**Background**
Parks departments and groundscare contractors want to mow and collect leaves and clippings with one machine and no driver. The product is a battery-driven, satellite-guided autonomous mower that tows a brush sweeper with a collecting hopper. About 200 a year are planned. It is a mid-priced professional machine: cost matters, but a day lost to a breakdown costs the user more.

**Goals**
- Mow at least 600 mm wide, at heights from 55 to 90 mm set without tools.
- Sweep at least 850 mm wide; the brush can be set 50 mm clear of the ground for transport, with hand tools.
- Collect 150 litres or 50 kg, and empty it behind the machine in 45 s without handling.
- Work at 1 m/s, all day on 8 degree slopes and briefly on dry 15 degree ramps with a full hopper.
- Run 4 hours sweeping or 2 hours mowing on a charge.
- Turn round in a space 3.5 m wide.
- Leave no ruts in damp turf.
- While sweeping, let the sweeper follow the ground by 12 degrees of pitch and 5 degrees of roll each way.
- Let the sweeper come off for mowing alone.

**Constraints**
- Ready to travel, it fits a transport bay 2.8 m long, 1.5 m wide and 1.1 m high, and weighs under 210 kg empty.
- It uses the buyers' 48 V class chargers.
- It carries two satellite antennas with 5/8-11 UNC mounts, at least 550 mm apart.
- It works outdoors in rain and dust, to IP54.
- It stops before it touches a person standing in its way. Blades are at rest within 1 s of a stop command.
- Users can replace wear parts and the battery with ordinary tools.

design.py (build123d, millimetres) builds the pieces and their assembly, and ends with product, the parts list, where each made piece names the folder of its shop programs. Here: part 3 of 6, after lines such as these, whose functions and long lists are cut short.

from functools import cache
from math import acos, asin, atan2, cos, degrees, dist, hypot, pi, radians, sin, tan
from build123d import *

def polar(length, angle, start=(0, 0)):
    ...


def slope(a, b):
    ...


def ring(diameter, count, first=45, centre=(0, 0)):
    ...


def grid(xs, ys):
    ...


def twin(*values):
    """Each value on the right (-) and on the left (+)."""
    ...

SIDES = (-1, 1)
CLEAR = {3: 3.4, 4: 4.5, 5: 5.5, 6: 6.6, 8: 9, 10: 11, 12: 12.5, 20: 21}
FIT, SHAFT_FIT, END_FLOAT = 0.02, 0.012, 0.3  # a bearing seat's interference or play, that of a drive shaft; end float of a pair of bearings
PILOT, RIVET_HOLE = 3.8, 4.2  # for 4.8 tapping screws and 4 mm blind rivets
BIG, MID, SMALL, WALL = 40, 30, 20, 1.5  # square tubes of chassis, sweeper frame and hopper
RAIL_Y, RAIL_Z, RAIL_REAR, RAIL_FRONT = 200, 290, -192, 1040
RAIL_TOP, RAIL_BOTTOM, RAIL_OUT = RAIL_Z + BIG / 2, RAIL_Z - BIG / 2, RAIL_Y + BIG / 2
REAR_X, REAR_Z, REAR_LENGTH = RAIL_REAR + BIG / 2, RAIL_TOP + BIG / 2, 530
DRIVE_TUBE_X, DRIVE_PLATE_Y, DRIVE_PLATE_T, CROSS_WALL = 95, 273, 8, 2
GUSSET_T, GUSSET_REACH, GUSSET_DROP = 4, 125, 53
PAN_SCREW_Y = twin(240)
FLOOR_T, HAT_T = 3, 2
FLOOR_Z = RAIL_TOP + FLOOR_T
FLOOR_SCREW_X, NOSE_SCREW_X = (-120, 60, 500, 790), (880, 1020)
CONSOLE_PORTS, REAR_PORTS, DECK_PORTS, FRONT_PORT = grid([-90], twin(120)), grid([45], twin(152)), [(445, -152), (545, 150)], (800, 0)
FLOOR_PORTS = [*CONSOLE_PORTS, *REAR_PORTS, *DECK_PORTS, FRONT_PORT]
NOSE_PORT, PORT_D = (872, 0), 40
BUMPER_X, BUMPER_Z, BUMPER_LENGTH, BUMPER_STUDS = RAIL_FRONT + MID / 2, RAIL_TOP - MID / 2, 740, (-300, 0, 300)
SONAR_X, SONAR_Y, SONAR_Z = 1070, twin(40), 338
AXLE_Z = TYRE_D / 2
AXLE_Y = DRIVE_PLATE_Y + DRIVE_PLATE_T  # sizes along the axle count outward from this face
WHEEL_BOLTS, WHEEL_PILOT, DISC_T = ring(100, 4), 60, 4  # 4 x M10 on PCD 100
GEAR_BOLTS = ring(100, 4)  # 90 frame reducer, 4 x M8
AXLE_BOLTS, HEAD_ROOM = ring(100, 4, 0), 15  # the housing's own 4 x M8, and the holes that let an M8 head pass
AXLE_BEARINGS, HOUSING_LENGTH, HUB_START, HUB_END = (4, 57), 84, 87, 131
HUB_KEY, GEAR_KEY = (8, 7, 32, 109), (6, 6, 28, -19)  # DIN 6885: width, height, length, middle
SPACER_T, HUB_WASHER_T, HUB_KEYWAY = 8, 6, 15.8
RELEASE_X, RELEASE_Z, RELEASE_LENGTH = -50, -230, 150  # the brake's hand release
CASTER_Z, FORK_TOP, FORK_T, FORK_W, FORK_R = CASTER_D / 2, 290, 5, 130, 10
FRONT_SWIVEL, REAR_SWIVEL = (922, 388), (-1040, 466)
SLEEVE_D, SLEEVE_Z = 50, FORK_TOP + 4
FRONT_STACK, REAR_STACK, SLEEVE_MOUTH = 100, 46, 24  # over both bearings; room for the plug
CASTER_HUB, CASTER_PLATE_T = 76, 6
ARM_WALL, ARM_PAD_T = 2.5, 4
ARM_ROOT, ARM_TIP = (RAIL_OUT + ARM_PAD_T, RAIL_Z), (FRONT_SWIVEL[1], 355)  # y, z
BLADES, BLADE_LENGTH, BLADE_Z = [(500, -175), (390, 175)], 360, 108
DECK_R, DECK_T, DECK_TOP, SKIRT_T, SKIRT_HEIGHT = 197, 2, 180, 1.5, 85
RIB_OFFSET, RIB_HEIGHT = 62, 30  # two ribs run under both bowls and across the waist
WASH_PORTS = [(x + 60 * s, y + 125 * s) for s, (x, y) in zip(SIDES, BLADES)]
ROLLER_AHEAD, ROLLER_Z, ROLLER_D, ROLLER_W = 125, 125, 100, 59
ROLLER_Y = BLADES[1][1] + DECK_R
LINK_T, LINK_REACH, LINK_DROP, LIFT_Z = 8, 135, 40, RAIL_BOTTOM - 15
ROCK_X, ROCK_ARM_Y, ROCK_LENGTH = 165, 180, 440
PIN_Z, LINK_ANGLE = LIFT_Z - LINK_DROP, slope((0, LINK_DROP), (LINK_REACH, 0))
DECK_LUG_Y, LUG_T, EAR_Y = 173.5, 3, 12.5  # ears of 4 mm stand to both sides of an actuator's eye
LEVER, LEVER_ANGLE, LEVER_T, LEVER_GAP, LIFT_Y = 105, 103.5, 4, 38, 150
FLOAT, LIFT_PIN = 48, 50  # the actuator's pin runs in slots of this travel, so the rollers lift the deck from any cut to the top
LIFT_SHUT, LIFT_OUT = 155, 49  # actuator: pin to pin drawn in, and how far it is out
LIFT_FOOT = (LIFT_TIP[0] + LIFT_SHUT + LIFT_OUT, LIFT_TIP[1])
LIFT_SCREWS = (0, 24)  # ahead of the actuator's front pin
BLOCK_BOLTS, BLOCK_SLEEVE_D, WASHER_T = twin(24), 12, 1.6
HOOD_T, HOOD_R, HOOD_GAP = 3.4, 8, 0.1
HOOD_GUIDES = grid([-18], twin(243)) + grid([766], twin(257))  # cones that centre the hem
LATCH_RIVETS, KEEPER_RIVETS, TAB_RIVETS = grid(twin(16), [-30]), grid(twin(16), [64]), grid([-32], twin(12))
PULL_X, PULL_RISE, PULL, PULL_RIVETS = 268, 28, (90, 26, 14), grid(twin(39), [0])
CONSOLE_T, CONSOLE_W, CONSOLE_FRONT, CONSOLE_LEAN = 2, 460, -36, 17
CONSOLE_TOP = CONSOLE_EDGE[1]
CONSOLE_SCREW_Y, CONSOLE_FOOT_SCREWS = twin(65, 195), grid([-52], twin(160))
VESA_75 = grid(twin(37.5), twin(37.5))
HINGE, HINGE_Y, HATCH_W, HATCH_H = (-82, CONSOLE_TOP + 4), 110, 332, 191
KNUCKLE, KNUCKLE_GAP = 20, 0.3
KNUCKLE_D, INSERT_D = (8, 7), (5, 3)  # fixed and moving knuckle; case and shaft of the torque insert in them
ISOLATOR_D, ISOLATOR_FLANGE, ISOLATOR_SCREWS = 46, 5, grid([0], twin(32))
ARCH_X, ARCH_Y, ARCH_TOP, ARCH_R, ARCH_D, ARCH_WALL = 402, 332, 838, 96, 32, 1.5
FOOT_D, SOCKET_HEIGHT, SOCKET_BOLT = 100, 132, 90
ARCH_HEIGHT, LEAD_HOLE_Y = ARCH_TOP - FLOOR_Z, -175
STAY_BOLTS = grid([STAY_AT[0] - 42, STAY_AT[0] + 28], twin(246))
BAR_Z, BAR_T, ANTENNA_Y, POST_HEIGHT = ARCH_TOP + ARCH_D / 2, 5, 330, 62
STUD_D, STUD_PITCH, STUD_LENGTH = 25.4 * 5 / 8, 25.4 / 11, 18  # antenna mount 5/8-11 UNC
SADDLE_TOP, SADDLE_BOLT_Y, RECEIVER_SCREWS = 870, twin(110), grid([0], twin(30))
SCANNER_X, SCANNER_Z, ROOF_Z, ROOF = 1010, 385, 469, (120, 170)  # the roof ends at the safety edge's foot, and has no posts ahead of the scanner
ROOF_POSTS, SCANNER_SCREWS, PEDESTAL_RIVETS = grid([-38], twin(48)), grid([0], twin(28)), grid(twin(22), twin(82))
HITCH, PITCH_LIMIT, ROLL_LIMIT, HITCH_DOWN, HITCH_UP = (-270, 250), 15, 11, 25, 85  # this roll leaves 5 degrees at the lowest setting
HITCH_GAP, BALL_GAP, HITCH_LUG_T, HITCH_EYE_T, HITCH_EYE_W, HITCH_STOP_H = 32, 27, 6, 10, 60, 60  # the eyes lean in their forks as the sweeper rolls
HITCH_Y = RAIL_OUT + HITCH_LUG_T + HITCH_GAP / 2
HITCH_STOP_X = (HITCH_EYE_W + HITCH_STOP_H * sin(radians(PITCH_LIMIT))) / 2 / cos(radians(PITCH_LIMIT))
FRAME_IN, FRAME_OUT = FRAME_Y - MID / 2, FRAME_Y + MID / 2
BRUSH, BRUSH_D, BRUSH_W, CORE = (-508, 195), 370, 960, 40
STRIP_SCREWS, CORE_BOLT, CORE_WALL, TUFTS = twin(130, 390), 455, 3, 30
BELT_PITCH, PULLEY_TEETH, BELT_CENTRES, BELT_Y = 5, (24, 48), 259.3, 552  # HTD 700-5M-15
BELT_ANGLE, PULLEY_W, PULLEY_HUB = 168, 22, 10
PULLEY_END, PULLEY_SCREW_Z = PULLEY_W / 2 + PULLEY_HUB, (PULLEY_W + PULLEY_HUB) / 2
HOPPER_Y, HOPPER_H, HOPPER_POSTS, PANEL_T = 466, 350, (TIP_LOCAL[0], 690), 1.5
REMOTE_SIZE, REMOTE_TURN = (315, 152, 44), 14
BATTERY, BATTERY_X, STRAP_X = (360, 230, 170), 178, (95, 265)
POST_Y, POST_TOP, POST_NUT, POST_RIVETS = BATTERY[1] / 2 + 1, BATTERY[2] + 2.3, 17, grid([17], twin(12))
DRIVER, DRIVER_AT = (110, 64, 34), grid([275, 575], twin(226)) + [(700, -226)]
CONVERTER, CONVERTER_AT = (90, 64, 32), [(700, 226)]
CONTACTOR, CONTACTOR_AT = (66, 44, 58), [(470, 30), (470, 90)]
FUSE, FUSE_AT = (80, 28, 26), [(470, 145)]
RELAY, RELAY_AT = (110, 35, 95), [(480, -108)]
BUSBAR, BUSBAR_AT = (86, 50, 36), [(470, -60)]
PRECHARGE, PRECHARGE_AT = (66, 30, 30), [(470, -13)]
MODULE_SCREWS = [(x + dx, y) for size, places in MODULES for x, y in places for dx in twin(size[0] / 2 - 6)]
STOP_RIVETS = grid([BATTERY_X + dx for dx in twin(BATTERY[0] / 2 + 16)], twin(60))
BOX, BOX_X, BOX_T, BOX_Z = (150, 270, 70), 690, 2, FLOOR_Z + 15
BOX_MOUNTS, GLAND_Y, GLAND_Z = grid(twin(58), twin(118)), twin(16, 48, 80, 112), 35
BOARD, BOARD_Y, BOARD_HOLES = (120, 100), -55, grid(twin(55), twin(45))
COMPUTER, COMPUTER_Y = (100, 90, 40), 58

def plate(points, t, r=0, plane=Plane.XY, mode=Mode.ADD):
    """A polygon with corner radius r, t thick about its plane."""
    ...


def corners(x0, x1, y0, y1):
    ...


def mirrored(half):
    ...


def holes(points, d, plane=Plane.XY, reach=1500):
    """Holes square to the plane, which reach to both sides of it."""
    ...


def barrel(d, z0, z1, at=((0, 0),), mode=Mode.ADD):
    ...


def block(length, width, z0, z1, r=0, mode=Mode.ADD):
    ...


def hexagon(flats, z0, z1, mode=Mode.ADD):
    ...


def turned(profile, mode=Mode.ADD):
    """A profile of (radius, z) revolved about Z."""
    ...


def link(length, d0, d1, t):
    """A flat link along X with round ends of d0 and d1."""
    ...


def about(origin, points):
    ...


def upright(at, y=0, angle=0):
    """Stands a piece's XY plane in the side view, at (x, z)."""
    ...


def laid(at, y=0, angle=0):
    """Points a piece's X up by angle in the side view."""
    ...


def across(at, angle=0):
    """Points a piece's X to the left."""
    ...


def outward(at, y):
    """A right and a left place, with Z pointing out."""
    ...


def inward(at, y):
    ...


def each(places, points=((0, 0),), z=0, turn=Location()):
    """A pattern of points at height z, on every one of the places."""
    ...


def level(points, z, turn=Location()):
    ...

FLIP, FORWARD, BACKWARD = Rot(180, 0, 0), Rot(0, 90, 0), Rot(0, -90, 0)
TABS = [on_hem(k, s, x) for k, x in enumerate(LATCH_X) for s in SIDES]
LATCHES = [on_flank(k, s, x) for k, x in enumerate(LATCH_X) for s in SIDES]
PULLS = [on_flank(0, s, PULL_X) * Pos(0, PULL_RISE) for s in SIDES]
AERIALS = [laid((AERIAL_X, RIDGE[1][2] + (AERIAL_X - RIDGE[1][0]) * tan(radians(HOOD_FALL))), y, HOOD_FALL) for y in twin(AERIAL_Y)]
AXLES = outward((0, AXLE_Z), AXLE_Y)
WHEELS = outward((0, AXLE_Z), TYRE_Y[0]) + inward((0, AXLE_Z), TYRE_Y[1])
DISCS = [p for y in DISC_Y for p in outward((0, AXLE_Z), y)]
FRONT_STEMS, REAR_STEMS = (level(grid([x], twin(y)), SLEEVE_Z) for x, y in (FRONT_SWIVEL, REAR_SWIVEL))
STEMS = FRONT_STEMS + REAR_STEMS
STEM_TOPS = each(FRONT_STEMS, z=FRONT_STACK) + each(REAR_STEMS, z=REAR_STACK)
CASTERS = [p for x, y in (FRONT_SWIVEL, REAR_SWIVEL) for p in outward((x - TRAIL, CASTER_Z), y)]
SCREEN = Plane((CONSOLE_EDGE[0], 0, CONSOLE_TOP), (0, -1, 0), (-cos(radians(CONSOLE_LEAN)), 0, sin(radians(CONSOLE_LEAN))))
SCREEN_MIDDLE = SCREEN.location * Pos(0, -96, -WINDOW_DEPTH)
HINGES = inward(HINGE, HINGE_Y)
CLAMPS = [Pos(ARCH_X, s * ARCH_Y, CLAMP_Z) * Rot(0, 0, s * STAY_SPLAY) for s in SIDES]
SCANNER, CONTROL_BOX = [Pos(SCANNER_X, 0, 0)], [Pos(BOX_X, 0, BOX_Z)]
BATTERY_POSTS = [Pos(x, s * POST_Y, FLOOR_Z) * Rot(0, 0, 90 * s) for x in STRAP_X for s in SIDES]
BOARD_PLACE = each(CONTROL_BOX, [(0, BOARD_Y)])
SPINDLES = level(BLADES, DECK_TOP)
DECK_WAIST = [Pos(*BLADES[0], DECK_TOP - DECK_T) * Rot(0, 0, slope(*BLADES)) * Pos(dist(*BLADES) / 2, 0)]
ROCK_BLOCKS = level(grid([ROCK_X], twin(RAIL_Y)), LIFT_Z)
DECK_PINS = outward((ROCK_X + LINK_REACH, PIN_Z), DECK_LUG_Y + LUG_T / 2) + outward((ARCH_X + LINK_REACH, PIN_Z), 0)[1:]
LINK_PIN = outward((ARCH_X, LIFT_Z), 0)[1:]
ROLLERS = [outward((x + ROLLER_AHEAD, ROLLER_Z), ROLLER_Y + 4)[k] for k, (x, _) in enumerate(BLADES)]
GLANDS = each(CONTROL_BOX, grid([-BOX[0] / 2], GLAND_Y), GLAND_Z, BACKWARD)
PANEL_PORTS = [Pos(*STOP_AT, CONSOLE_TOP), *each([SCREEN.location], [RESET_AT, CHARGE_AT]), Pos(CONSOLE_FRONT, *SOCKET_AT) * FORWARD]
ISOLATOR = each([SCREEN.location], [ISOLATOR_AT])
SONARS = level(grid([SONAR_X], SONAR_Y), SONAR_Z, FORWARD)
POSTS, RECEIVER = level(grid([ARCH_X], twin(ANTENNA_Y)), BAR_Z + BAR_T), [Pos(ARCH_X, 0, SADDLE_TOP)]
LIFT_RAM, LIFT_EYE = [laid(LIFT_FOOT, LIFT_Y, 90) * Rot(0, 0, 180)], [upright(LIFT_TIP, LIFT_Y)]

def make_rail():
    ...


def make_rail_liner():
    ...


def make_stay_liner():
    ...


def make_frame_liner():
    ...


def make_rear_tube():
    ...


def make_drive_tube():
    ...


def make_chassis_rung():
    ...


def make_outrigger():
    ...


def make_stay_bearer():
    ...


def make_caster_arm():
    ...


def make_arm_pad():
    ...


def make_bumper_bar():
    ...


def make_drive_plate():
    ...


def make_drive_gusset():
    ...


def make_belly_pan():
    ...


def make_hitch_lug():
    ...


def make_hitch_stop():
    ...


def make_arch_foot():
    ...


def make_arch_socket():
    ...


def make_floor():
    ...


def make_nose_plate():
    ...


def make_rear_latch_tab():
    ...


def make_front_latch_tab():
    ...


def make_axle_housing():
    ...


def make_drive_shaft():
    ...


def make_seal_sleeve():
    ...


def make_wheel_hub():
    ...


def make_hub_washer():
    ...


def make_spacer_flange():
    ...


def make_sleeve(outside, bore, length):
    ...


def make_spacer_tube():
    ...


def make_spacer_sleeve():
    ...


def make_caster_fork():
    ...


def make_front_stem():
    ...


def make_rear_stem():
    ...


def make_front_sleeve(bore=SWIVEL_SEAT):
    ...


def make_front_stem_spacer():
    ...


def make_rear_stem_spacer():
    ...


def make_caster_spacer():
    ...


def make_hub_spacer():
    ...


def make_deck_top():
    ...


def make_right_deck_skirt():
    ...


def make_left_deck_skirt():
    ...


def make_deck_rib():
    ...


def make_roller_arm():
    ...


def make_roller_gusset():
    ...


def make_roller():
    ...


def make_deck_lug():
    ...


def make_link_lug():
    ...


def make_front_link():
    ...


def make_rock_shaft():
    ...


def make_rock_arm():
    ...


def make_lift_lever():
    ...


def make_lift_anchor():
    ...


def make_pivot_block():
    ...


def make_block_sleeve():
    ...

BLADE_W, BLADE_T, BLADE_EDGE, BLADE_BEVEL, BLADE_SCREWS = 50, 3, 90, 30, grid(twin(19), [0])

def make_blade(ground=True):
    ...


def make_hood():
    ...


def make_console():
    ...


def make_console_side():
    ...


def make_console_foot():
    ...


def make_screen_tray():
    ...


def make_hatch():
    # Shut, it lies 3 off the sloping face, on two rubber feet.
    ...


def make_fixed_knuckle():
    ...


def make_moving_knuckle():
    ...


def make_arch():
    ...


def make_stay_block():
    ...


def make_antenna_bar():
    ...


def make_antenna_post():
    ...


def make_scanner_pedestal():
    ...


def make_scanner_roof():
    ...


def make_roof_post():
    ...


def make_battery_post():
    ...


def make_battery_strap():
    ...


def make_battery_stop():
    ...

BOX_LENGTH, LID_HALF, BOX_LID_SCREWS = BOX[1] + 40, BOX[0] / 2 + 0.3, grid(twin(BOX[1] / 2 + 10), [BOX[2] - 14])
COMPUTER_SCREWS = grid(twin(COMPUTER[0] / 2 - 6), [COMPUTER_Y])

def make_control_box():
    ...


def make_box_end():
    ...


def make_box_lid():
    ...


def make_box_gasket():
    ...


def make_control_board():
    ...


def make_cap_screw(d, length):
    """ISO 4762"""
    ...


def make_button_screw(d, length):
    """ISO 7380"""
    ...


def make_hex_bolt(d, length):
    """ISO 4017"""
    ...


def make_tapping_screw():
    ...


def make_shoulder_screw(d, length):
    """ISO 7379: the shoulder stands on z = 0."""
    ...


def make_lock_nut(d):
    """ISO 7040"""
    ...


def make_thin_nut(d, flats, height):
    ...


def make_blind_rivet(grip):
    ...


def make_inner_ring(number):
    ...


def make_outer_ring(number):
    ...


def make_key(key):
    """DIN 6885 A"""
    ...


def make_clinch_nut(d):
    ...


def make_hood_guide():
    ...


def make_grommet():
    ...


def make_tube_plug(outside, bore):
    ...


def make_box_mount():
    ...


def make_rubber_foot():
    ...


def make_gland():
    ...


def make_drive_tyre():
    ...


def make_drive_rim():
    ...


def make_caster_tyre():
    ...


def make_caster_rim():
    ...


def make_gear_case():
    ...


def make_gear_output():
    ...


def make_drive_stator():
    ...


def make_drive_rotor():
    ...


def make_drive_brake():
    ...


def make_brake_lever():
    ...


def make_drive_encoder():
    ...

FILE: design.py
@cache
def make_blade_stator():
    with BuildPart() as stator:
        turned([(12.6, -6), (35, -6), (35, 0), (60, 0), (60, 60), (52, 70), (0, 70), (0, 56), (41, 56), (41, 20), (12.6, 20)])
        barrel(6, 0, 14, ring(100, 4), Mode.SUBTRACT)
    return stator.part


@cache
def make_blade_rotor():
    face = BLADE_Z - DECK_TOP
    with BuildPart() as rotor:
        turned([(0, face - 3), (6, face - 3), (6, face), (29, face), (29, face + 16), (12.5, face + 24), (12.5, 22), (40, 22), (40, 54), (0, 54)])
        barrel(8, face, face + 15, BLADE_SCREWS, Mode.SUBTRACT)
    return rotor.part


@cache
def make_wash_port():
    with BuildPart() as nipple:
        turned([(0, -10), (6, -10), (6, 12), (7.8, 13), (7.8, 17), (6, 18), (6, 24), (0, 24)])
        hexagon(19, 0, 5)
        holes([(0, 0)], 7)
    return nipple.part


@cache
def make_brush_strip():
    pitch, reach = BRUSH_W / TUFTS, (BRUSH_D - CORE) / 2 - 5
    tufts = [(x, (k + 0.5) * pitch - BRUSH_W / 2 + dz) for k in range(TUFTS) for x, dz in ((14, -7), (reach, -14), (reach, 14), (14, 7))]
    with BuildPart() as strip:
        plate(corners(0, 2, -19, 19), BRUSH_W)
        for s in SIDES:
            plate([(0, -BRUSH_W / 2 + 1), *tufts, (0, BRUSH_W / 2 - 1)], 4, 0, Plane(Pos(1, 13 * s, 0) * Rot(0, 0, 21 * s) * Plane.XZ.location))
        holes(grid([0], STRIP_SCREWS), CLEAR[5], Plane.YZ, 5)
        holes(grid([0], twin(CORE_BOLT)), CLEAR[8], Plane.YZ, 5)
    return strip.part


@cache
def make_stub_aerial():
    with BuildPart() as aerial:
        turned([(0, -14), (6, -14), (6, 0), (11, 0), (11, 6), (5, 9), (5, 26), (7.5, 28), (7, 86), (4, 90), (0, 90)])
    return aerial.part


def make_brush_motor():
    with BuildPart() as motor:
        block(72, 72, -60, 0, 8)
        barrel(76, -60, -190)
        barrel(40, 0, 3)
        barrel(14.1, -40, 3, mode=Mode.SUBTRACT)
        barrel(6, -14, 0, ring(76, 4), Mode.SUBTRACT)
    return motor.part


def make_brush_motor_shaft():
    middle = BELT_Y - FRAME_OUT
    with BuildPart() as shaft:
        barrel(14, -39, middle + PULLEY_END)
        plate(corners(0, 9, -2.5, 2.5), 18, 0, Plane.XY.offset(middle))  # its key
    return shaft.part


def pulley_radius(teeth):
    return teeth * BELT_PITCH / 2 / pi - 0.57


def make_pulley(teeth, bore, key):
    r, half = pulley_radius(teeth), PULLEY_W / 2
    with BuildPart() as pulley:
        rim = [(r + 3, half), (r + 3, half - 2), (r, half - 2)] if teeth == PULLEY_TEETH[0] else [(r, half)]  # only the small one has flanges
        turned(mirrored([(0, half), *rim]))
        barrel(bore + 18, half, PULLEY_END)
        holes([(0, 0)], bore + FIT)
        plate(corners(0, bore / 2 + key / 2 - 0.2, *twin(key / 2)), 2 * PULLEY_END, mode=Mode.SUBTRACT)
        holes([(0, PULLEY_SCREW_Z)], 5, Plane.XZ.offset(30), 30)  # set screw in the hub, beside the belt
    return pulley.part


def make_belt():
    small, large = (2 * pulley_radius(teeth) for teeth in PULLEY_TEETH)
    with BuildPart() as belt:
        link(BELT_CENTRES, large + 4, small + 4, 15)
        with BuildPart(mode=Mode.SUBTRACT):
            link(BELT_CENTRES, large, small, 15)
    return belt.part


@cache
def make_actuator_case(shut):
    with BuildPart() as case:
        with BuildSketch(Plane.XY.offset(14)):
            with Locations((-19, 0)):
                SlotCenterToCenter(38, 44)
        extrude(amount=30)
        block(20, 20, 0, 14)
        Cylinder(10, 20, rotation=(90, 0, 0))
        barrel(33, 44, shut - 17)
        barrel(36, shut - 31, shut - 17)  # wiper cap
        barrel(38, 44, 102, [(-38, 0)])  # motor
        barrel(20.3, 42, shut, mode=Mode.SUBTRACT)
        holes([(0, 0)], 6.4, Plane.XZ)
    return case.part


@cache
def make_actuator_rod(shut):
    with BuildPart() as rod:
        turned([(0, 44), (10, 44), (10, shut + 8), (8, shut + 10), (0, shut + 10)])
        holes([(0, shut)], 6.4, Plane.XZ)
    return rod.part


def make_battery():
    with BuildPart() as battery:
        block(*BATTERY[:2], 0, BATTERY[2], 10)
        fillet(battery.edges().group_by(Axis.Z)[-1], 5)
        barrel(18, BATTERY[2], BATTERY[2] + 10, grid([BATTERY[0] / 2 - 30], twin(70)) + [(30 - BATTERY[0] / 2, 70)])  # terminals and charging plug
    return battery.part


FLANGE_T = 3.5


@cache
def make_module(size, fins=0):
    """A potted unit on a flange with two screw holes."""
    length, width, height = size
    with BuildPart() as module:
        block(length, width, 0, FLANGE_T, 4)
        block(length - 24, width, FLANGE_T, height, 3)
        for k in range(fins):
            y = (k - (fins - 1) / 2) * 10
            plate(corners(*twin(length), y - 3, y + 3), 16, 0, Plane.XY.offset(height), Mode.SUBTRACT)
        holes(grid(twin(length / 2 - 6), [0]), CLEAR[4])
    return module.part


def make_screen():
    with BuildPart() as screen:
        block(278, 166, 0, 24, 8)
        block(254, 146, 23.5, 24, 2, Mode.SUBTRACT)
        barrel(4, 0, 8, VESA_75, Mode.SUBTRACT)
    return screen.part


def make_stop_button():
    with BuildPart() as button:
        turned([(0, -42), (10, -42), (10, -14), (11, -14), (11, 0), (14, 0), (14, 4), (9, 5), (9, 9), (16, 9), (16, 15), (11, 19), (0, 20)])
    return button.part


def make_reset_button():
    with BuildPart() as button:
        turned([(0, -42), (10, -42), (10, -14), (11, -14), (11, 0), (14, 0), (14, 8), (10, 8), (10, 10), (0, 10)])
    return button.part


ISOLATOR_STUDS, ISOLATOR_DEPTH = grid([0], twin(12)), 63


def make_isolator():
    with BuildPart() as isolator:
        block(52, 76, 0, ISOLATOR_FLANGE, 12)
        barrel(ISOLATOR_D, -45, 0)
        barrel(8, -ISOLATOR_DEPTH, -45, ISOLATOR_STUDS)
        barrel(36, ISOLATOR_FLANGE, 12)
        block(9, 44, 12, 28, 3)
        holes(ISOLATOR_SCREWS, CLEAR[4])
    return isolator.part


def make_sweeper_socket():
    with BuildPart() as socket:
        turned([(0, -24), (10, -24), (10, -14), (11, -14), (11, 0), (15, 0), (15, 1), (9, 1), (9, -10), (0, -10)])
    return socket.part


def make_sweeper_plug():
    with BuildPart() as plug:
        turned([(0, -8), (9, -8), (9, 1), (14, 1), (14, 14), (10, 16), (8, 26), (0, 26)])
    return plug.part


def make_charge_socket():
    with BuildPart() as socket:
        turned([(0, -24), (10, -24), (10, -14), (11, -14), (11, 0), (15, 0), (15, 14), (10, 16), (8, 26), (0, 26)])
    return socket.part


@cache
def make_sonar():
    with BuildPart() as sonar:
        turned([(0, -30), (9, -30), (9, 0), (12, 0), (11, 4), (7, 4), (7, 3), (0, 3)])
    return sonar.part


def make_scanner():
    with BuildPart() as scanner:
        turned([(0, 0), (48, 0), (48, 28), (45, 30), (45, 62), (48, 64), (48, 74), (44, 78), (0, 78)])
        barrel(5, 0, 10, SCANNER_SCREWS, Mode.SUBTRACT)
    return scanner.part


def make_safety_edge():
    with BuildPart() as edge:
        plate([(-14, 0), (-14, -26), (-6, -40), (6, -40), (14, -26), (14, 0)], BUMPER_LENGTH, 3, Plane.XZ)
        barrel(6, 0, 40, grid([0], BUMPER_STUDS))
    return edge.part


def dome(r, z, height):
    with BuildSketch(Plane.XZ) as quarter:
        with Locations((0, z)):
            Ellipse(r, abs(height))
            Rectangle(r, abs(height), align=(Align.MIN, Align.MIN if height > 0 else Align.MAX), mode=Mode.INTERSECT)
    revolve(quarter.sketch, Axis.Z)


@cache
def make_antenna():
    with BuildPart() as antenna:
        turned([(0, 0), (30, 0), (54, 7), (65, 15), (68, 22), (0, 22)])
        dome(68, 22, 28)
        barrel(STUD_D, 0, STUD_LENGTH + 2, mode=Mode.SUBTRACT)
    return antenna.part


def make_receiver_base():
    with BuildPart() as base:
        turned([(0, 0), (45, 0), (45, 16), (80, 22), (96, 40), (98, 52), (0, 52)])
        barrel(6, 0, 12, RECEIVER_SCREWS, Mode.SUBTRACT)
    return base.part


def make_receiver_dome():
    with BuildPart() as top:
        barrel(196, 52, 62)
        dome(98, 62, 42)
    return top.part


ANCHOR_T, KEEPER_T = 3, 2.6


@cache
def make_hood_latch():
    with BuildPart() as latch:
        for y, t in ((LATCH_RIVETS[0][1], ANCHOR_T), (KEEPER_RIVETS[0][1], KEEPER_T)):
            plate(corners(-23, 23, y - 10, y + 10), t, 3, Plane.XY.offset(t / 2))
            plate(corners(-10, 10, y - 9, y + 9), 24, 3, Plane.XY.offset(12))
        with Locations((0, 28, 16)):
            Cylinder(7, 122, rotation=(90, 0, 0))
        with Locations((0, 38, 16)):
            Cylinder(11, 20, rotation=(90, 0, 0))
        plate(corners(-32, 32, 84, 98), 16, 6, Plane.XY.offset(16))
        holes(LATCH_RIVETS + KEEPER_RIVETS, RIVET_HOLE)
    return latch.part


@cache
def make_hood_pull():
    length, width, depth = PULL
    with BuildPart() as pull:  # a cup that is open below
        block(length, width, 0, KEEPER_T, 3)
        block(length - 22, width, KEEPER_T, depth, 3)
        plate(corners(*twin(length / 2 - 14), -width, width / 2 - 3), depth - 2, 0, Plane.XY.offset(depth / 2 - 1), Mode.SUBTRACT)
        holes(PULL_RIVETS, RIVET_HOLE)
    return pull.part


@cache
def make_hinge_case():
    with BuildPart() as case:
        barrel(INSERT_D[0] + 2 * FIT, 0, KNUCKLE)
        barrel(INSERT_D[1] + 2 * FIT, 0, KNUCKLE - 2, mode=Mode.SUBTRACT)
    return case.part


@cache
def make_hinge_shaft():
    with BuildPart() as shaft:
        barrel(INSERT_D[1] + 2 * FIT, -14, KNUCKLE - 2 - KNUCKLE_GAP)
    return shaft.part


@cache
def make_remote_control():
    length, width, height = REMOTE_SIZE
    with BuildPart() as remote:
        block(length, width, 0, height, 10)
        chamfer(remote.edges().group_by(Axis.Z)[0], 7)
        for x in twin(length / 2 - 32):
            barrel(26, height, height + 4, [(x, 0)])
            barrel(7, height, height + 36, [(x, 0)])
            barrel(11, height + 22, height + 38, [(x, 0)])
        for x in twin(length / 2 - 22):  # strap eyes
            with Locations((x, -width / 2 - 5, height - 16)):
                Cylinder(12, 12, rotation=(90, 0, 0))
    return remote.part


def make_remote_face():
    length, width, height = REMOTE_SIZE
    with BuildPart() as face:
        block(length - 8, width - 8, height, height + 1, 7)
        holes(grid(twin(length / 2 - 32), [0]), 27)
    return face.part


STRAP = [((-115, -114, 25), (-107, -112, 31)), ((-128, -190, 3), (-118, -188, 8)), ((-160, -255, 3), (-118, -238, 10)), ((-172, -372, 8), (-132, -372, 22)), ((-135, -424, -22), (-115, -410, 16)),
         ((-60, -426, -58), (-56, -414, -15)), ((20, -422, -62), (12, -412, -20)), ((72, -410, -28), (44, -404, 4)), ((105, -368, 8), (72, -372, 22)), ((170, -190, 3), (152, -186, 10)), ((155, -47, 25), (147, -49, 31))]


def make_neck_strap():
    edges = [(Vector(a), Vector(b)) for a, b in STRAP]
    middles = [(a + b) / 2 for a, b in edges]
    with BuildPart() as strap:
        for k, (a, b) in enumerate(edges):
            heading = middles[min(k + 1, len(edges) - 1)] - middles[max(k - 1, 0)]
            wide = (b - a).normalized()
            with BuildSketch(Plane(middles[k], wide, heading - wide * heading.dot(wide))):
                Rectangle((b - a).length, 2.5)
        loft(ruled=True)
        add(Rot(0, 0, REMOTE_TURN) * make_remote_control(), mode=Mode.SUBTRACT)
    return strap.part


# ---------------------------------------------------------------- words for the product

GREY, RIM_GREY, RED = "#858789 paint", "#b4b6bb paint", "red rubber"
STEEL, STRONG, ZINCED = ("mild steel S235", GREY), ("structural steel S355", GREY), ("mild steel S235", "zinc steel")
SHAFT, STAINLESS = ("steel C45", "zinc steel"), ("stainless steel 303", "stainless steel")
SHEET, BARE = ("aluminium 5052-H32", GREY), ("aluminium 5052-H32", "aluminium")
ALLOY, ANODISED, PROFILE = ("aluminium 6061-T6", GREY), ("aluminium 6061-T6", "anodised aluminium"), ("aluminium 6063-T6", "aluminium")
ACETAL, FORMED = ("acetal (POM)", "black plastic"), ("ABS", GREY)
GEARMOTOR = "planetary gear motor, brushless 48 V 400 W 3000 rpm, reducer 40:1 with hollow output 20, spring brake 24 V 3.2 N m with hand release, encoder"
BALL_END = "threaded ball end for a top link, M20 right-hand, 175 long, ball bore 20"
COARSE, MIDDLE = {3: 0.5, 4: 0.7, 5: 0.8, 6: 1, 8: 1.25, 10: 1.5}, [(0, 0)]
UP, DOWN, FRONT, REAR, LEFT, RIGHT = [0, 0, 1], [0, 0, -1], [1, 0, 0], [-1, 0, 0], [0, 1, 0], [0, -1, 0]
HANDS = {"right": -1, "left": 1}


def made(folder, stock, threads=None):
    return {"folder": folder, "material": stock[0], "finish": stock[1], **({"threads": threads} if threads else {})}


def bought(name, material=None, finish=None, grams=None, threads=None, **more):
    return {key: value for key, value in dict(bought=name, material=material, finish=finish, grams=grams, threads=threads, **more).items() if value}


def tapped(d, points, z0, z1, pitch=None):
    return [{"male": False, "d": d, "pitch": pitch or COARSE[d], "from": [*at, z0], "to": [*at, z1]} for at in points]


def stud(d, z0, z1, pitch=None, at=(0, 0)):
    return [{**tapped(d, [at], z0, z1, pitch)[0], "male": True}]


def set_screw_thread(inner, outer, d=5, z=0, angles=(-90,)):
    return [{"male": False, "d": d, "pitch": COARSE[d], "from": [*polar(outer, angle), z], "to": [*polar(inner, angle), z]} for angle in angles]


def run(piece, first, last):
    return [f"{piece}-{k}" for k in range(first, last + 1)]


def joined(how, base, *copies):
    return [[copy, base, how] for copy in copies]


def put(way, travel, *copies):
    return {"put": list(copies), "from": way, "travel": travel}


def spot(at, y=0):
    return [at[0], y, at[1]]


def hinge(name, on, moves, at, axis=LEFT, **more):
    return {"name": name, "type": "hinge", "on": on, "moves": moves, "at": list(at), "axis": axis, **more}


def slide(name, on, moves, at, axis, span, **more):
    return {**hinge(name, on, moves, at, axis, range=span, **more), "type": "slide"}


def cable(d, *points, finish="black rubber"):
    """Points are x, y, z and perhaps a direction. A body's name holds for the points after it."""
    body, through = "frame", []
    for point in points:
        if isinstance(point, str):
            body = point
        else:
            through.append([body, list(point[:3]), *point[3:]])
    return {"d": d, "finish": finish, "through": through}


def point_on(place, x, y, z):
    return tuple((place * Pos(x, y, z)).position)


def port(centre, k, way):
    """Place k of seven in a grommet."""
    return (*[*ring(20, 6, 0, centre), centre][k], FLOOR_Z, way)


def console_run(side, k):
    """From the console under the floor into the hood."""
    a, b = port(CONSOLE_PORTS[side], k, DOWN), port(REAR_PORTS[side], k, UP)
    return a, ((a[0] + b[0]) / 2, (a[1] + b[1]) / 2, 265 + (a[0] - CONSOLE_PORTS[0][0]) / 2), b


def nose_run(k):
    """From the nose under the floor, and up over the control box."""
    a, b = port(NOSE_PORT, k, DOWN), port(FRONT_PORT, k, UP)
    return a, ((a[0] + b[0]) / 2, a[1], 277, REAR), b, (b[0], b[1], 380, UP)


def gland(y, dy=0):
    return [(BOX_X - BOX[0] / 2 + dx, y + dy, BOX_Z + GLAND_Z, FRONT) for dx in (-27, 9)]


def arch_run():
    """Into the arch's front, down its right leg beside the bolt, and under the rail."""
    y, z, knee = 9 - ARCH_Y, ARCH_TOP - 3, ARCH_R - ARCH_Y
    bend = polar(ARCH_R - 6, 135, (knee, ARCH_TOP - ARCH_R))
    return [(ARCH_X + 15, LEAD_HOLE_Y, z, [-0.8, -0.6, 0]), (ARCH_X, knee, z, RIGHT), (ARCH_X, *bend, [0, -0.7, -0.7]),
            *[(ARCH_X, y, height, DOWN) for height in (ARCH_TOP - ARCH_R, FLOOR_Z + SOCKET_BOLT, RAIL_BOTTOM)], (ARCH_X + 10, y + 40, 240, LEFT)]


if __name__ == "__main__":
    assembly = Compound(children=[
        # -- chassis
        *[p * make_rail() for p in level(grid([0], twin(RAIL_Y)), RAIL_Z)],  # Rail
        *[p * make_chassis_rung() for p in [across((x, RAIL_Z)) for x in (ARCH_X, FRONT_SWIVEL[0])]],  # Chassis rung
        across((REAR_X, REAR_Z)) * make_rear_tube(),  # Rear tube-1
        *[p * make_drive_tube() for p in [Pos(s * DRIVE_TUBE_X, 0, RAIL_Z - BIG) * Rot(0, 0, 90 * s) for s in SIDES]],  # Drive tube
        *[p * make_drive_plate() for p in [upright((0, AXLE_Z), y) for y in twin(AXLE_Y - DRIVE_PLATE_T / 2)]],  # Drive plate
        *[p * make_drive_gusset() for p in [Pos(x, s * DRIVE_PLATE_Y, AXLE_Z) * Rot(0, 0, -90 * s) * Rot(90, 0, 0) for s in SIDES for x in twin(DRIVE_TUBE_X - (BIG + GUSSET_T) / 2)]],  # Drive gusset
        *[p * make_outrigger() for p in [Pos(ARCH_X, s * RAIL_OUT, RAIL_Z) * Rot(0, 0, 90 * s) for s in SIDES]],  # Outrigger
        *[p * make_arch_foot() for p in level(grid([ARCH_X], twin(ARCH_Y)), RAIL_TOP)],  # Arch foot
        *[p * make_arch_socket() for p in level(grid([ARCH_X], twin(ARCH_Y)), FLOOR_Z)],  # Arch socket
        *[p * make_arm_pad() for p in outward((FRONT_SWIVEL[0], RAIL_Z), RAIL_OUT + ARM_PAD_T / 2)],  # Arm pad
        *[p * make_caster_arm() for p in [Pos(FRONT_SWIVEL[0], s * ARM_ROOT[0], RAIL_Z) * Rot(0, 0, 90 * s) * Rot(0, -slope(ARM_ROOT, ARM_TIP), 0) for s in SIDES]],  # Caster arm
        *[p * make_front_sleeve() for p in FRONT_STEMS],  # Front sleeve
        across((BUMPER_X, BUMPER_Z)) * make_bumper_bar(),  # Bumper bar-1
        *[p * make_hitch_lug() for p in [upright(HITCH, y + dy) for y, gap in ((-HITCH_Y, HITCH_GAP), (HITCH_Y, HITCH_GAP), (0, BALL_GAP)) for dy in twin((gap + HITCH_LUG_T) / 2)]],  # Hitch lug
        *[p * make_hitch_stop() for p in level(grid([HITCH[0] + HITCH_STOP_X], twin(HITCH_Y)), HITCH[1], FORWARD)],  # Hitch stop
        upright((ARCH_X, LIFT_Z), -LUG_T / 2) * make_link_lug(),  # Link lug-1
        *[p * make_stay_bearer() for p in [Pos(0, s * (RAIL_Y + BIG), RAIL_Z) * Rot(90 - 90 * s, 0, 0) for s in SIDES]],  # Stay bearer
        *[p * make_rail_liner() for p in level(grid([ROCK_X + dx for dx in BLOCK_BOLTS], twin(RAIL_Y)), RAIL_BOTTOM)],  # Rail liner
        *[p * make_stay_liner() for p in level(STAY_BOLTS, RAIL_BOTTOM)],  # Stay liner
        *[p * make_frame_liner() for p in level(grid([RAIL_FRONT], BUMPER_STUDS), BUMPER_Z, FORWARD)],  # Frame liner
        # -- drive axles
        *[p * make_gear_case() for p in AXLES],  # Gear case
        *[p * make_gear_output() for p in AXLES],  # Gear output
        *[p * make_drive_stator() for p in AXLES],  # Drive stator
        *[p * make_drive_rotor() for p in AXLES],  # Drive rotor
        *[p * make_drive_brake() for p in AXLES],  # Drive brake
        *[p * make_drive_encoder() for p in AXLES],  # Drive encoder
        *[p * make_brake_lever() for p in each(AXLES, [(RELEASE_X, 0)], RELEASE_Z, BACKWARD)],  # Brake lever
        *[p * make_cap_screw(8, 20) for p in each(AXLES, GEAR_BOLTS)],  # Cap screw M8x20
        *[p * make_axle_housing() for p in AXLES],  # Axle housing
        *[p * make_drive_shaft() for p in AXLES],  # Drive shaft
        *[p * make_inner_ring(6205) for p in each(AXLES, z=AXLE_BEARINGS[0])],  # Inner ring 6205
        *[p * make_outer_ring(6205) for p in each(AXLES, z=AXLE_BEARINGS[0])],  # Outer ring 6205
        *[p * make_inner_ring(6205) for p in each(AXLES, z=AXLE_BEARINGS[1])],  # Inner ring 6205
        *[p * make_outer_ring(6205) for p in each(AXLES, z=AXLE_BEARINGS[1])],  # Outer ring 6205
        *[p * make_sleeve(47.2, 32, 7) for p in each(AXLES, z=HOUSING_LENGTH - 8)],  # Shaft seal
        *[p * make_seal_sleeve() for p in each(AXLES, z=AXLE_BEARINGS[1] + 15)],  # Seal sleeve
        *[p * make_key(GEAR_KEY) for p in each(AXLES, [(10, 0)])],  # Gear key
        *[p * make_key(HUB_KEY) for p in each(AXLES, [(12.5, 0)])],  # Hub key
        *[p * make_wheel_hub() for p in each(AXLES, z=HUB_START)],  # Wheel hub
        *[p * make_hub_washer() for p in each(AXLES, z=HUB_END)],  # Hub washer
        *[p * make_cap_screw(10, 25) for p in each(AXLES, z=HUB_END + HUB_WASHER_T)],  # Cap screw M10x25
        *[p * make_cap_screw(8, 20) for p in each(AXLES, AXLE_BOLTS, 10)],  # Cap screw M8x20
        *[p * make_drive_rim() for p in WHEELS],  # Drive rim
        *[p * make_drive_tyre() for p in WHEELS],  # Drive tyre
        *[p * make_spacer_flange() for p in each(DISCS[:2], z=DISC_T / 2) + each(DISCS[2:], z=-DISC_T / 2 - SPACER_T)],  # Spacer flange
        *[p * make_spacer_tube() for p in each(DISCS[:2], z=DISC_T / 2 + 4)],  # Spacer tube
        *[p * make_spacer_sleeve() for p in each(DISCS[:2], WHEEL_BOLTS, DISC_T / 2 + SPACER_T)],  # Spacer sleeve
        *[p * make_tube_plug(WHEEL_PILOT - 1, 50) for p in each(DISCS[2:], z=DISC_T / 2 + 4)],  # Hub cap
        *[p * make_cap_screw(10, 180) for p in each(DISCS[2:], WHEEL_BOLTS, DISC_T / 2)],  # Cap screw M10x180
        Pos(0, 0, AXLE_Z) * make_belly_pan(),  # Belly pan-1
        *[p * make_tapping_screw() for p in [Pos(s * (DRIVE_TUBE_X + BIG / 2 + PANEL_T), y, RAIL_Z - BIG) * Rot(0, 90 * s, 0) for s in SIDES for y in PAN_SCREW_Y]],  # Tapping screw
        # -- mowing deck
        Pos(*BLADES[0], DECK_TOP) * make_deck_top(),  # Deck top-1
        Pos(*BLADES[0], DECK_TOP - DECK_T) * Rot(0, 0, slope(*BLADES)) * make_right_deck_skirt(),  # Right deck skirt-1
        Pos(*BLADES[1], DECK_TOP - DECK_T) * Rot(0, 0, slope(*BLADES) + 180) * make_left_deck_skirt(),  # Left deck skirt-1
        *[p * make_deck_rib() for p in each(DECK_WAIST, grid([0], twin(RIB_OFFSET)), turn=Rot(90, 0, 0))],  # Deck rib
        *[p * make_wash_port() for p in level(WASH_PORTS, DECK_TOP)],  # Wash port
        *[p * make_thin_nut(12, 17, 4) for p in level(WASH_PORTS, DECK_TOP - DECK_T, FLIP)],  # Wash port nut

        *[p * make_deck_lug() for p in [upright((x + LINK_REACH, PIN_Z), y) * Rot(0, turn, 0) for x, y, turn in ((ROCK_X, -DECK_LUG_Y, 0), (ROCK_X, DECK_LUG_Y, 180), (ARCH_X, -LUG_T / 2, 180))]],  # Deck lug
        *[p * make_roller_arm() for p in [upright((x + ROLLER_AHEAD, ROLLER_Z), s * (ROLLER_Y + 2)) for s, (x, _) in zip(SIDES, BLADES)]],  # Roller arm
        *[p * make_roller_gusset() for p in [Pos(*at, ROLLER_Z + 15) * Rot(90 - 90 * s, 0, 0) for s, at in zip(SIDES, BLADES)]],  # Roller gusset
        *[p * make_roller() for p in each(ROLLERS, z=0.5)],  # Roller
        *[p * make_shoulder_screw(12, 60) for p in ROLLERS],  # Shoulder screw 12x60
        *[p * make_lock_nut(10) for p in each(ROLLERS, z=-4, turn=FLIP)],  # Lock nut M10
        *[p * make_blade_stator() for p in SPINDLES],  # Blade stator
        *[p * make_blade_rotor() for p in SPINDLES],  # Blade rotor
        *[p * make_cap_screw(6, 12) for p in each(SPINDLES, ring(100, 4), -DECK_T, FLIP)],  # Cap screw M6x12
        *[p * make_blade() for p in level(BLADES, BLADE_Z - BLADE_T)],  # Blade
        *[p * make_cap_screw(8, 16) for p in each(level(BLADES, BLADE_Z - BLADE_T), BLADE_SCREWS, turn=FLIP)],  # Cap screw M8x16
        upright((ROCK_X, LIFT_Z)) * make_rock_shaft(),  # Rock shaft-1
        *[p * make_rock_arm() for p in [upright((ROCK_X, LIFT_Z), y, LINK_ANGLE) for y in twin(ROCK_ARM_Y)]],  # Rock arm
        *[p * make_lift_lever() for p in [upright((ROCK_X, LIFT_Z), LIFT_Y + dy) for dy in twin((LEVER_GAP + LEVER_T) / 2)]],  # Lift lever
        *[p * make_pivot_block() for p in ROCK_BLOCKS],  # Pivot block
        *[p * make_cap_screw(6, 80) for p in each(ROCK_BLOCKS, grid(BLOCK_BOLTS, [0]), MID / 2 + BIG)],  # Cap screw M6x80
        *[p * make_block_sleeve() for p in each(ROCK_BLOCKS, grid(BLOCK_BOLTS, [0]), -MID / 2)],  # Block sleeve
        *[p * make_sleeve(18, 6.4, WASHER_T) for p in each(ROCK_BLOCKS, grid(BLOCK_BOLTS, [0]), -MID / 2, FLIP)],  # Large washer M6
        *[p * make_lock_nut(6) for p in each(ROCK_BLOCKS, grid(BLOCK_BOLTS, [0]), -MID / 2 - WASHER_T, FLIP)],  # Lock nut M6
        upright((ARCH_X, LIFT_Z), 5, LINK_ANGLE) * make_front_link(),  # Front link-1
        *[p * make_shoulder_screw(10, 10) for p in DECK_PINS],  # Shoulder screw 10x10
        *[p * make_lock_nut(8) for p in each(DECK_PINS, z=-LUG_T, turn=FLIP)],  # Lock nut M8
        *[p * make_shoulder_screw(10, 10) for p in LINK_PIN],  # Shoulder screw 10x10
        *[p * make_lock_nut(8) for p in each(LINK_PIN, z=-LUG_T, turn=FLIP)],  # Lock nut M8
        # -- floor and electrics
        Pos(0, 0, FLOOR_Z - FLOOR_T / 2) * make_floor(),  # Floor-1
        *[p * make_tapping_screw() for p in level(grid(FLOOR_SCREW_X, twin(RAIL_Y)), FLOOR_Z)],  # Tapping screw
        *[p * make_rear_latch_tab() for p in TABS[:2]],  # Rear latch tab
        *[p * make_front_latch_tab() for p in TABS[2:]],  # Front latch tab
        *[p * make_blind_rivet(6) for p in each(TABS, TAB_RIVETS)],  # Blind rivet 4x10
        *[p * make_grommet() for p in level([*FLOOR_PORTS, NOSE_PORT], RAIL_TOP)],  # Grommet
        *[p * make_battery_stop() for p in [Pos(BATTERY_X + s * (BATTERY[0] / 2 + 1), 0, FLOOR_Z) * Rot(0, 0, 90 - 90 * s) for s in SIDES]],  # Battery stop
        *[p * make_blind_rivet(6) for p in level(STOP_RIVETS, FLOOR_Z + FLOOR_T)],  # Blind rivet 4x10
        Pos(BATTERY_X, 0, FLOOR_Z) * make_battery(),  # Battery-1
        *[p * make_battery_post() for p in BATTERY_POSTS],  # Battery post
        *[p * make_blind_rivet(6) for p in each(BATTERY_POSTS, POST_RIVETS, -FLOOR_T, FLIP)],  # Blind rivet 4x10
        *[p * make_clinch_nut(5) for p in each(BATTERY_POSTS, [(POST_NUT, 0)], POST_TOP - FLOOR_T, FLIP)],  # Clinch nut M5
        *[p * make_battery_strap() for p in level(grid(STRAP_X, [0]), FLOOR_Z + POST_TOP)],  # Battery strap
        *[p * make_button_screw(5, 10) for p in each(BATTERY_POSTS, [(POST_NUT, 0)], POST_TOP + FLOOR_T)],  # Button screw M5x10
        *[p * make_clinch_nut(4) for p in level(MODULE_SCREWS + about((-BOX_X, 0), BOX_MOUNTS), RAIL_TOP, FLIP)],  # Clinch nut M4
        *[p * make_clinch_nut(5) for p in level(CONSOLE_FOOT_SCREWS, FLOOR_Z + FLOOR_T)],  # Clinch nut M5
        *[p * make_hood_guide() for p in level(HOOD_GUIDES, FLOOR_Z)],  # Hood guide
        *[p * make_blind_rivet(6) for p in level(HOOD_GUIDES, FLOOR_Z + 3)],  # Blind rivet 4x10
        *[p * make_module(DRIVER, 6) for p in level(DRIVER_AT, FLOOR_Z)],  # Motor driver
        *[p * make_module(CONVERTER, 6) for p in level(CONVERTER_AT, FLOOR_Z)],  # Converter
        *[p * make_module(CONTACTOR) for p in level(CONTACTOR_AT, FLOOR_Z)],  # Contactor
        *[p * make_module(FUSE) for p in level(FUSE_AT, FLOOR_Z)],  # Main fuse
        *[p * make_module(RELAY) for p in level(RELAY_AT, FLOOR_Z)],  # Safety relay
        *[p * make_module(BUSBAR) for p in level(BUSBAR_AT, FLOOR_Z)],  # Distribution block
        *[p * make_module(PRECHARGE) for p in level(PRECHARGE_AT, FLOOR_Z)],  # Precharge unit
        *[p * make_cap_screw(4, 10) for p in level(MODULE_SCREWS, FLOOR_Z + FLANGE_T)],  # Cap screw M4x10
        Pos(LIFT_FOOT[0], LIFT_Y, FLOOR_Z) * make_lift_anchor(),  # Lift anchor-1
        *[p * make_cap_screw(6, 16) for p in level([(LIFT_FOOT[0] + dx, LIFT_Y) for dx in LIFT_SCREWS], FLOOR_Z + 4)],  # Cap screw M6x16
        *[p * make_lock_nut(6) for p in level([(LIFT_FOOT[0] + dx, LIFT_Y) for dx in LIFT_SCREWS], RAIL_TOP, FLIP)],  # Lock nut M6
        *[p * make_actuator_case(LIFT_SHUT) for p in LIFT_RAM],  # Lift actuator
        *[p * make_actuator_rod(LIFT_SHUT) for p in each(LIFT_RAM, z=LIFT_OUT)],  # Lift actuator rod
        outward(LIFT_FOOT, LIFT_Y + 15)[1] * make_cap_screw(6, 40),  # Cap screw M6x40-1
        inward(LIFT_FOOT, LIFT_Y - 15)[1] * make_lock_nut(6),  # Lock nut M6-7
        *[p * make_shoulder_screw(6, LIFT_PIN) for p in each(LIFT_EYE, z=-LIFT_PIN / 2)],  # Shoulder screw 6x50
        *[p * make_sleeve(12, 6.2, 8) for p in each(LIFT_EYE + each(LIFT_EYE, turn=FLIP), z=10.5)],  # Lift pin spacer
        *[p * make_sleeve(12, 6.4, WASHER_T) for p in each(LIFT_EYE, z=LIFT_PIN / 2, turn=FLIP)],  # Washer M6
        *[p * make_sleeve(15, 5.3, 1) for p in each(LIFT_EYE, z=-LIFT_PIN / 2, turn=FLIP)],  # Large washer M5
        *[p * make_lock_nut(5) for p in each(LIFT_EYE, z=-LIFT_PIN / 2 - 1, turn=FLIP)],  # Lock nut M5
        *[p * make_box_mount() for p in each(CONTROL_BOX, BOX_MOUNTS, -15)],  # Box mount
        *[p * make_control_box() for p in CONTROL_BOX],  # Control box
        *[p * make_cap_screw(4, 6) for p in each(CONTROL_BOX, BOX_MOUNTS, BOX_T)],  # Cap screw M4x6
        *[p * make_sleeve(4.2, 3, 10) for p in each(BOARD_PLACE, BOARD_HOLES)],  # Standoff
        *[p * make_control_board() for p in each(BOARD_PLACE, z=10)],  # Control board
        *[p * make_cap_screw(3, 8) for p in each(BOARD_PLACE, BOARD_HOLES, 11.6)],  # Cap screw M3x8
        *[p * make_module(COMPUTER, 8) for p in each(CONTROL_BOX, [(0, COMPUTER_Y)], BOX_T)],  # Computer
        *[p * make_cap_screw(4, 10) for p in each(CONTROL_BOX, COMPUTER_SCREWS, BOX_T + FLANGE_T)],  # Cap screw M4x10
        *[p * make_clinch_nut(4) for p in each(CONTROL_BOX, COMPUTER_SCREWS, turn=FLIP)],  # Clinch nut M4
        *[p * make_box_end() for p in [upright((BOX_X, BOX_Z), y) for y in twin((BOX[1] - BOX_T) / 2)]],  # Box end
        *[p * make_gland() for p in GLANDS],  # Gland
        *[p * make_thin_nut(16, 22, 5) for p in each(GLANDS, z=-BOX_T, turn=FLIP)],  # Gland nut
        *[p * make_box_gasket() for p in each(CONTROL_BOX, z=BOX[2] + 2)],  # Box gasket
        *[p * make_box_lid() for p in CONTROL_BOX],  # Box lid
        *[p * make_tapping_screw() for p in [Pos(BOX_X + s * (LID_HALF + BOX_T), y, BOX_Z + z) * Rot(0, 90 * s, 0) for s in SIDES for y, z in BOX_LID_SCREWS]],  # Tapping screw
        # -- console
        Location() * make_console(),  # Console-1
        *[p * make_console_side() for p in [upright((0, 0), y) for y in twin((CONSOLE_W + CONSOLE_T) / 2)]],  # Console side
        Pos(CONSOLE_FOOT_SCREWS[0][0], 0, FLOOR_Z) * make_console_foot(),  # Console foot-1
        SCREEN_MIDDLE * make_screen_tray(),  # Screen tray-1
        SCREEN_MIDDLE * make_screen(),  # Screen-1
        *[p * make_cap_screw(4, 8) for p in each([SCREEN_MIDDLE], VESA_75, -CONSOLE_T, FLIP)],  # Cap screw M4x8
        *[p * make_fixed_knuckle() for p in HINGES],  # Fixed knuckle
        *[p * make_moving_knuckle() for p in each(HINGES, z=-KNUCKLE_GAP, turn=FLIP)],  # Moving knuckle
        *[p * make_hinge_case() for p in HINGES],  # Hinge case
        *[p * make_hinge_shaft() for p in HINGES],  # Hinge shaft
        laid(HINGE) * make_hatch(),  # Hatch-1
        *[p * make_rubber_foot() for p in level(grid([HINGE[0] + 30], twin(150)), CONSOLE_TOP, FLIP) + each([SCREEN.location], grid(twin(156), [-170]), turn=FLIP)],  # Rubber foot
        PANEL_PORTS[0] * make_stop_button(),  # Stop button-1
        *[p * make_isolator() for p in ISOLATOR],  # Isolator
        *[p * make_clinch_nut(4) for p in each(ISOLATOR, ISOLATOR_SCREWS, -CONSOLE_T, FLIP)],  # Clinch nut M4
        *[p * make_cap_screw(4, 10) for p in each(ISOLATOR, ISOLATOR_SCREWS, ISOLATOR_FLANGE)],  # Cap screw M4x10
        PANEL_PORTS[1] * make_reset_button(),  # Reset button-1
        PANEL_PORTS[2] * make_charge_socket(),  # Charge socket-1
        PANEL_PORTS[3] * make_sweeper_socket(),  # Sweeper socket-1
        PANEL_PORTS[3] * make_sweeper_plug(),  # Sweeper plug-1
        *[p * make_thin_nut(22, 27, 5) for p in each(PANEL_PORTS, z=-CONSOLE_T, turn=FLIP)],  # Panel nut
        *[p * make_tapping_screw() for p in level(grid([RAIL_REAR - CONSOLE_T], CONSOLE_SCREW_Y), REAR_Z, BACKWARD)],  # Tapping screw
        *[p * make_button_screw(5, 10) for p in level(CONSOLE_FOOT_SCREWS, RAIL_TOP, FLIP)],  # Button screw M5x10
        *[p * make_rubber_foot() for p in level(grid(STRAP_X, twin(95)), FLOOR_Z + POST_TOP)],  # Rubber foot
        # -- nose
        Pos(SONAR_X, 0, RAIL_TOP) * make_nose_plate(),  # Nose plate-1
        *[p * make_tapping_screw() for p in level(grid(NOSE_SCREW_X, twin(RAIL_Y)), FLOOR_Z)],  # Tapping screw
        *[p * make_sonar() for p in SONARS],  # Sonar
        *[p * make_thin_nut(18, 24, 4) for p in each(SONARS, z=-FLOOR_T, turn=FLIP)],  # Sonar nut
        *[p * make_scanner_pedestal() for p in each(SCANNER, z=FLOOR_Z)],  # Scanner pedestal
        *[p * make_blind_rivet(5) for p in each(SCANNER, PEDESTAL_RIVETS, FLOOR_Z + 2)],  # Blind rivet 4x8
        *[p * make_scanner() for p in each(SCANNER, z=SCANNER_Z)],  # Scanner
        *[p * make_button_screw(5, 8) for p in each(SCANNER, SCANNER_SCREWS, SCANNER_Z - 2, FLIP)],  # Button screw M5x8
        *[p * make_roof_post() for p in each(SCANNER, ROOF_POSTS, SCANNER_Z)],  # Roof post
        *[p * make_scanner_roof() for p in each(SCANNER, z=ROOF_Z)],  # Scanner roof
        *[p * make_button_screw(5, 10) for p in each(SCANNER, ROOF_POSTS, ROOF_Z + 3) + each(SCANNER, ROOF_POSTS, SCANNER_Z - 2, FLIP)],  # Button screw M5x10
        Pos(BUMPER_X + MID / 2, 0, BUMPER_Z) * BACKWARD * make_safety_edge(),  # Safety edge-1
        *[p * make_lock_nut(6) for p in level(grid([RAIL_FRONT], BUMPER_STUDS), BUMPER_Z, BACKWARD)],  # Lock nut M6
        # -- casters
        *[p * make_caster_fork() for p in each(STEMS, z=FORK_TOP - SLEEVE_Z)],  # Caster fork
        *[p * make_front_stem() for p in FRONT_STEMS],  # Front stem
        *[p * make_rear_stem() for p in REAR_STEMS],  # Rear stem
        *[p * make_inner_ring(6004) for p in FRONT_STEMS + each(STEM_TOPS[:2], z=-12)],  # Inner ring 6004
        *[p * make_outer_ring(6004) for p in FRONT_STEMS + each(STEM_TOPS[:2], z=-12)],  # Outer ring 6004
        *[p * make_inner_ring(6004) for p in REAR_STEMS + each(STEM_TOPS[2:], z=-12)],  # Inner ring 6004
        *[p * make_outer_ring(6004) for p in REAR_STEMS + each(STEM_TOPS[2:], z=-12)],  # Outer ring 6004
        *[p * make_front_stem_spacer() for p in each(FRONT_STEMS, z=12)],  # Front stem spacer
        *[p * make_rear_stem_spacer() for p in each(REAR_STEMS, z=12)],  # Rear stem spacer
        *[p * make_sleeve(24, 8.4, 2) for p in STEM_TOPS],  # Large washer M8
        *[p * make_button_screw(8, 16) for p in each(STEM_TOPS, z=2)],  # Button screw M8x16
        *[p * make_tube_plug(SLEEVE_D, 42) for p in each(STEM_TOPS[:2], z=SLEEVE_MOUTH)],  # Sleeve plug
        *[p * make_caster_rim() for p in CASTERS],  # Caster rim
        *[p * make_caster_tyre() for p in CASTERS],  # Caster tyre
        *[p * make_inner_ring(6201) for p in each(CASTERS + each(CASTERS, turn=FLIP), z=CASTER_HUB / 2 - 10)],  # Inner ring 6201
        *[p * make_outer_ring(6201) for p in each(CASTERS + each(CASTERS, turn=FLIP), z=CASTER_HUB / 2 - 10)],  # Outer ring 6201
        *[p * make_hub_spacer() for p in each(CASTERS, z=10 - CASTER_HUB / 2)],  # Hub spacer
        *[p * make_caster_spacer() for p in each(CASTERS + each(CASTERS, turn=FLIP), z=CASTER_HUB / 2)],  # Caster spacer
        *[p * make_hex_bolt(12, 150) for p in each(CASTERS, z=FORK_W / 2)],  # Bolt M12x150
        *[p * make_lock_nut(12) for p in each(CASTERS, z=-FORK_W / 2, turn=FLIP)],  # Lock nut M12
        # -- hood and arch
        Location() * make_hood(),  # Hood-1
        *[p * make_hood_latch() for p in LATCHES],  # Hood latch
        *[p * make_blind_rivet(6) for p in each(LATCHES, LATCH_RIVETS, ANCHOR_T) + each(LATCHES, KEEPER_RIVETS, KEEPER_T)],  # Blind rivet 4x10
        *[p * make_hood_pull() for p in PULLS],  # Hood pull
        *[p * make_blind_rivet(6) for p in each(PULLS, PULL_RIVETS, KEEPER_T)],  # Blind rivet 4x10
        *[p * make_stub_aerial() for p in AERIALS],  # Stub aerial
        *[p * make_thin_nut(12, 17, 4) for p in each(AERIALS, z=-HOOD_T, turn=FLIP)],  # Aerial nut
        Pos(ARCH_X, 0, FLOOR_Z) * make_arch(),  # Arch-1
        Pos(ARCH_X, 0, BAR_Z) * make_antenna_bar(),  # Antenna bar-1
        *[p * make_antenna_post() for p in POSTS],  # Antenna post
        *[p * make_antenna() for p in each(POSTS, z=POST_HEIGHT)],  # Antenna
        *[p * make_stay_block() for p in CLAMPS],  # Stay block
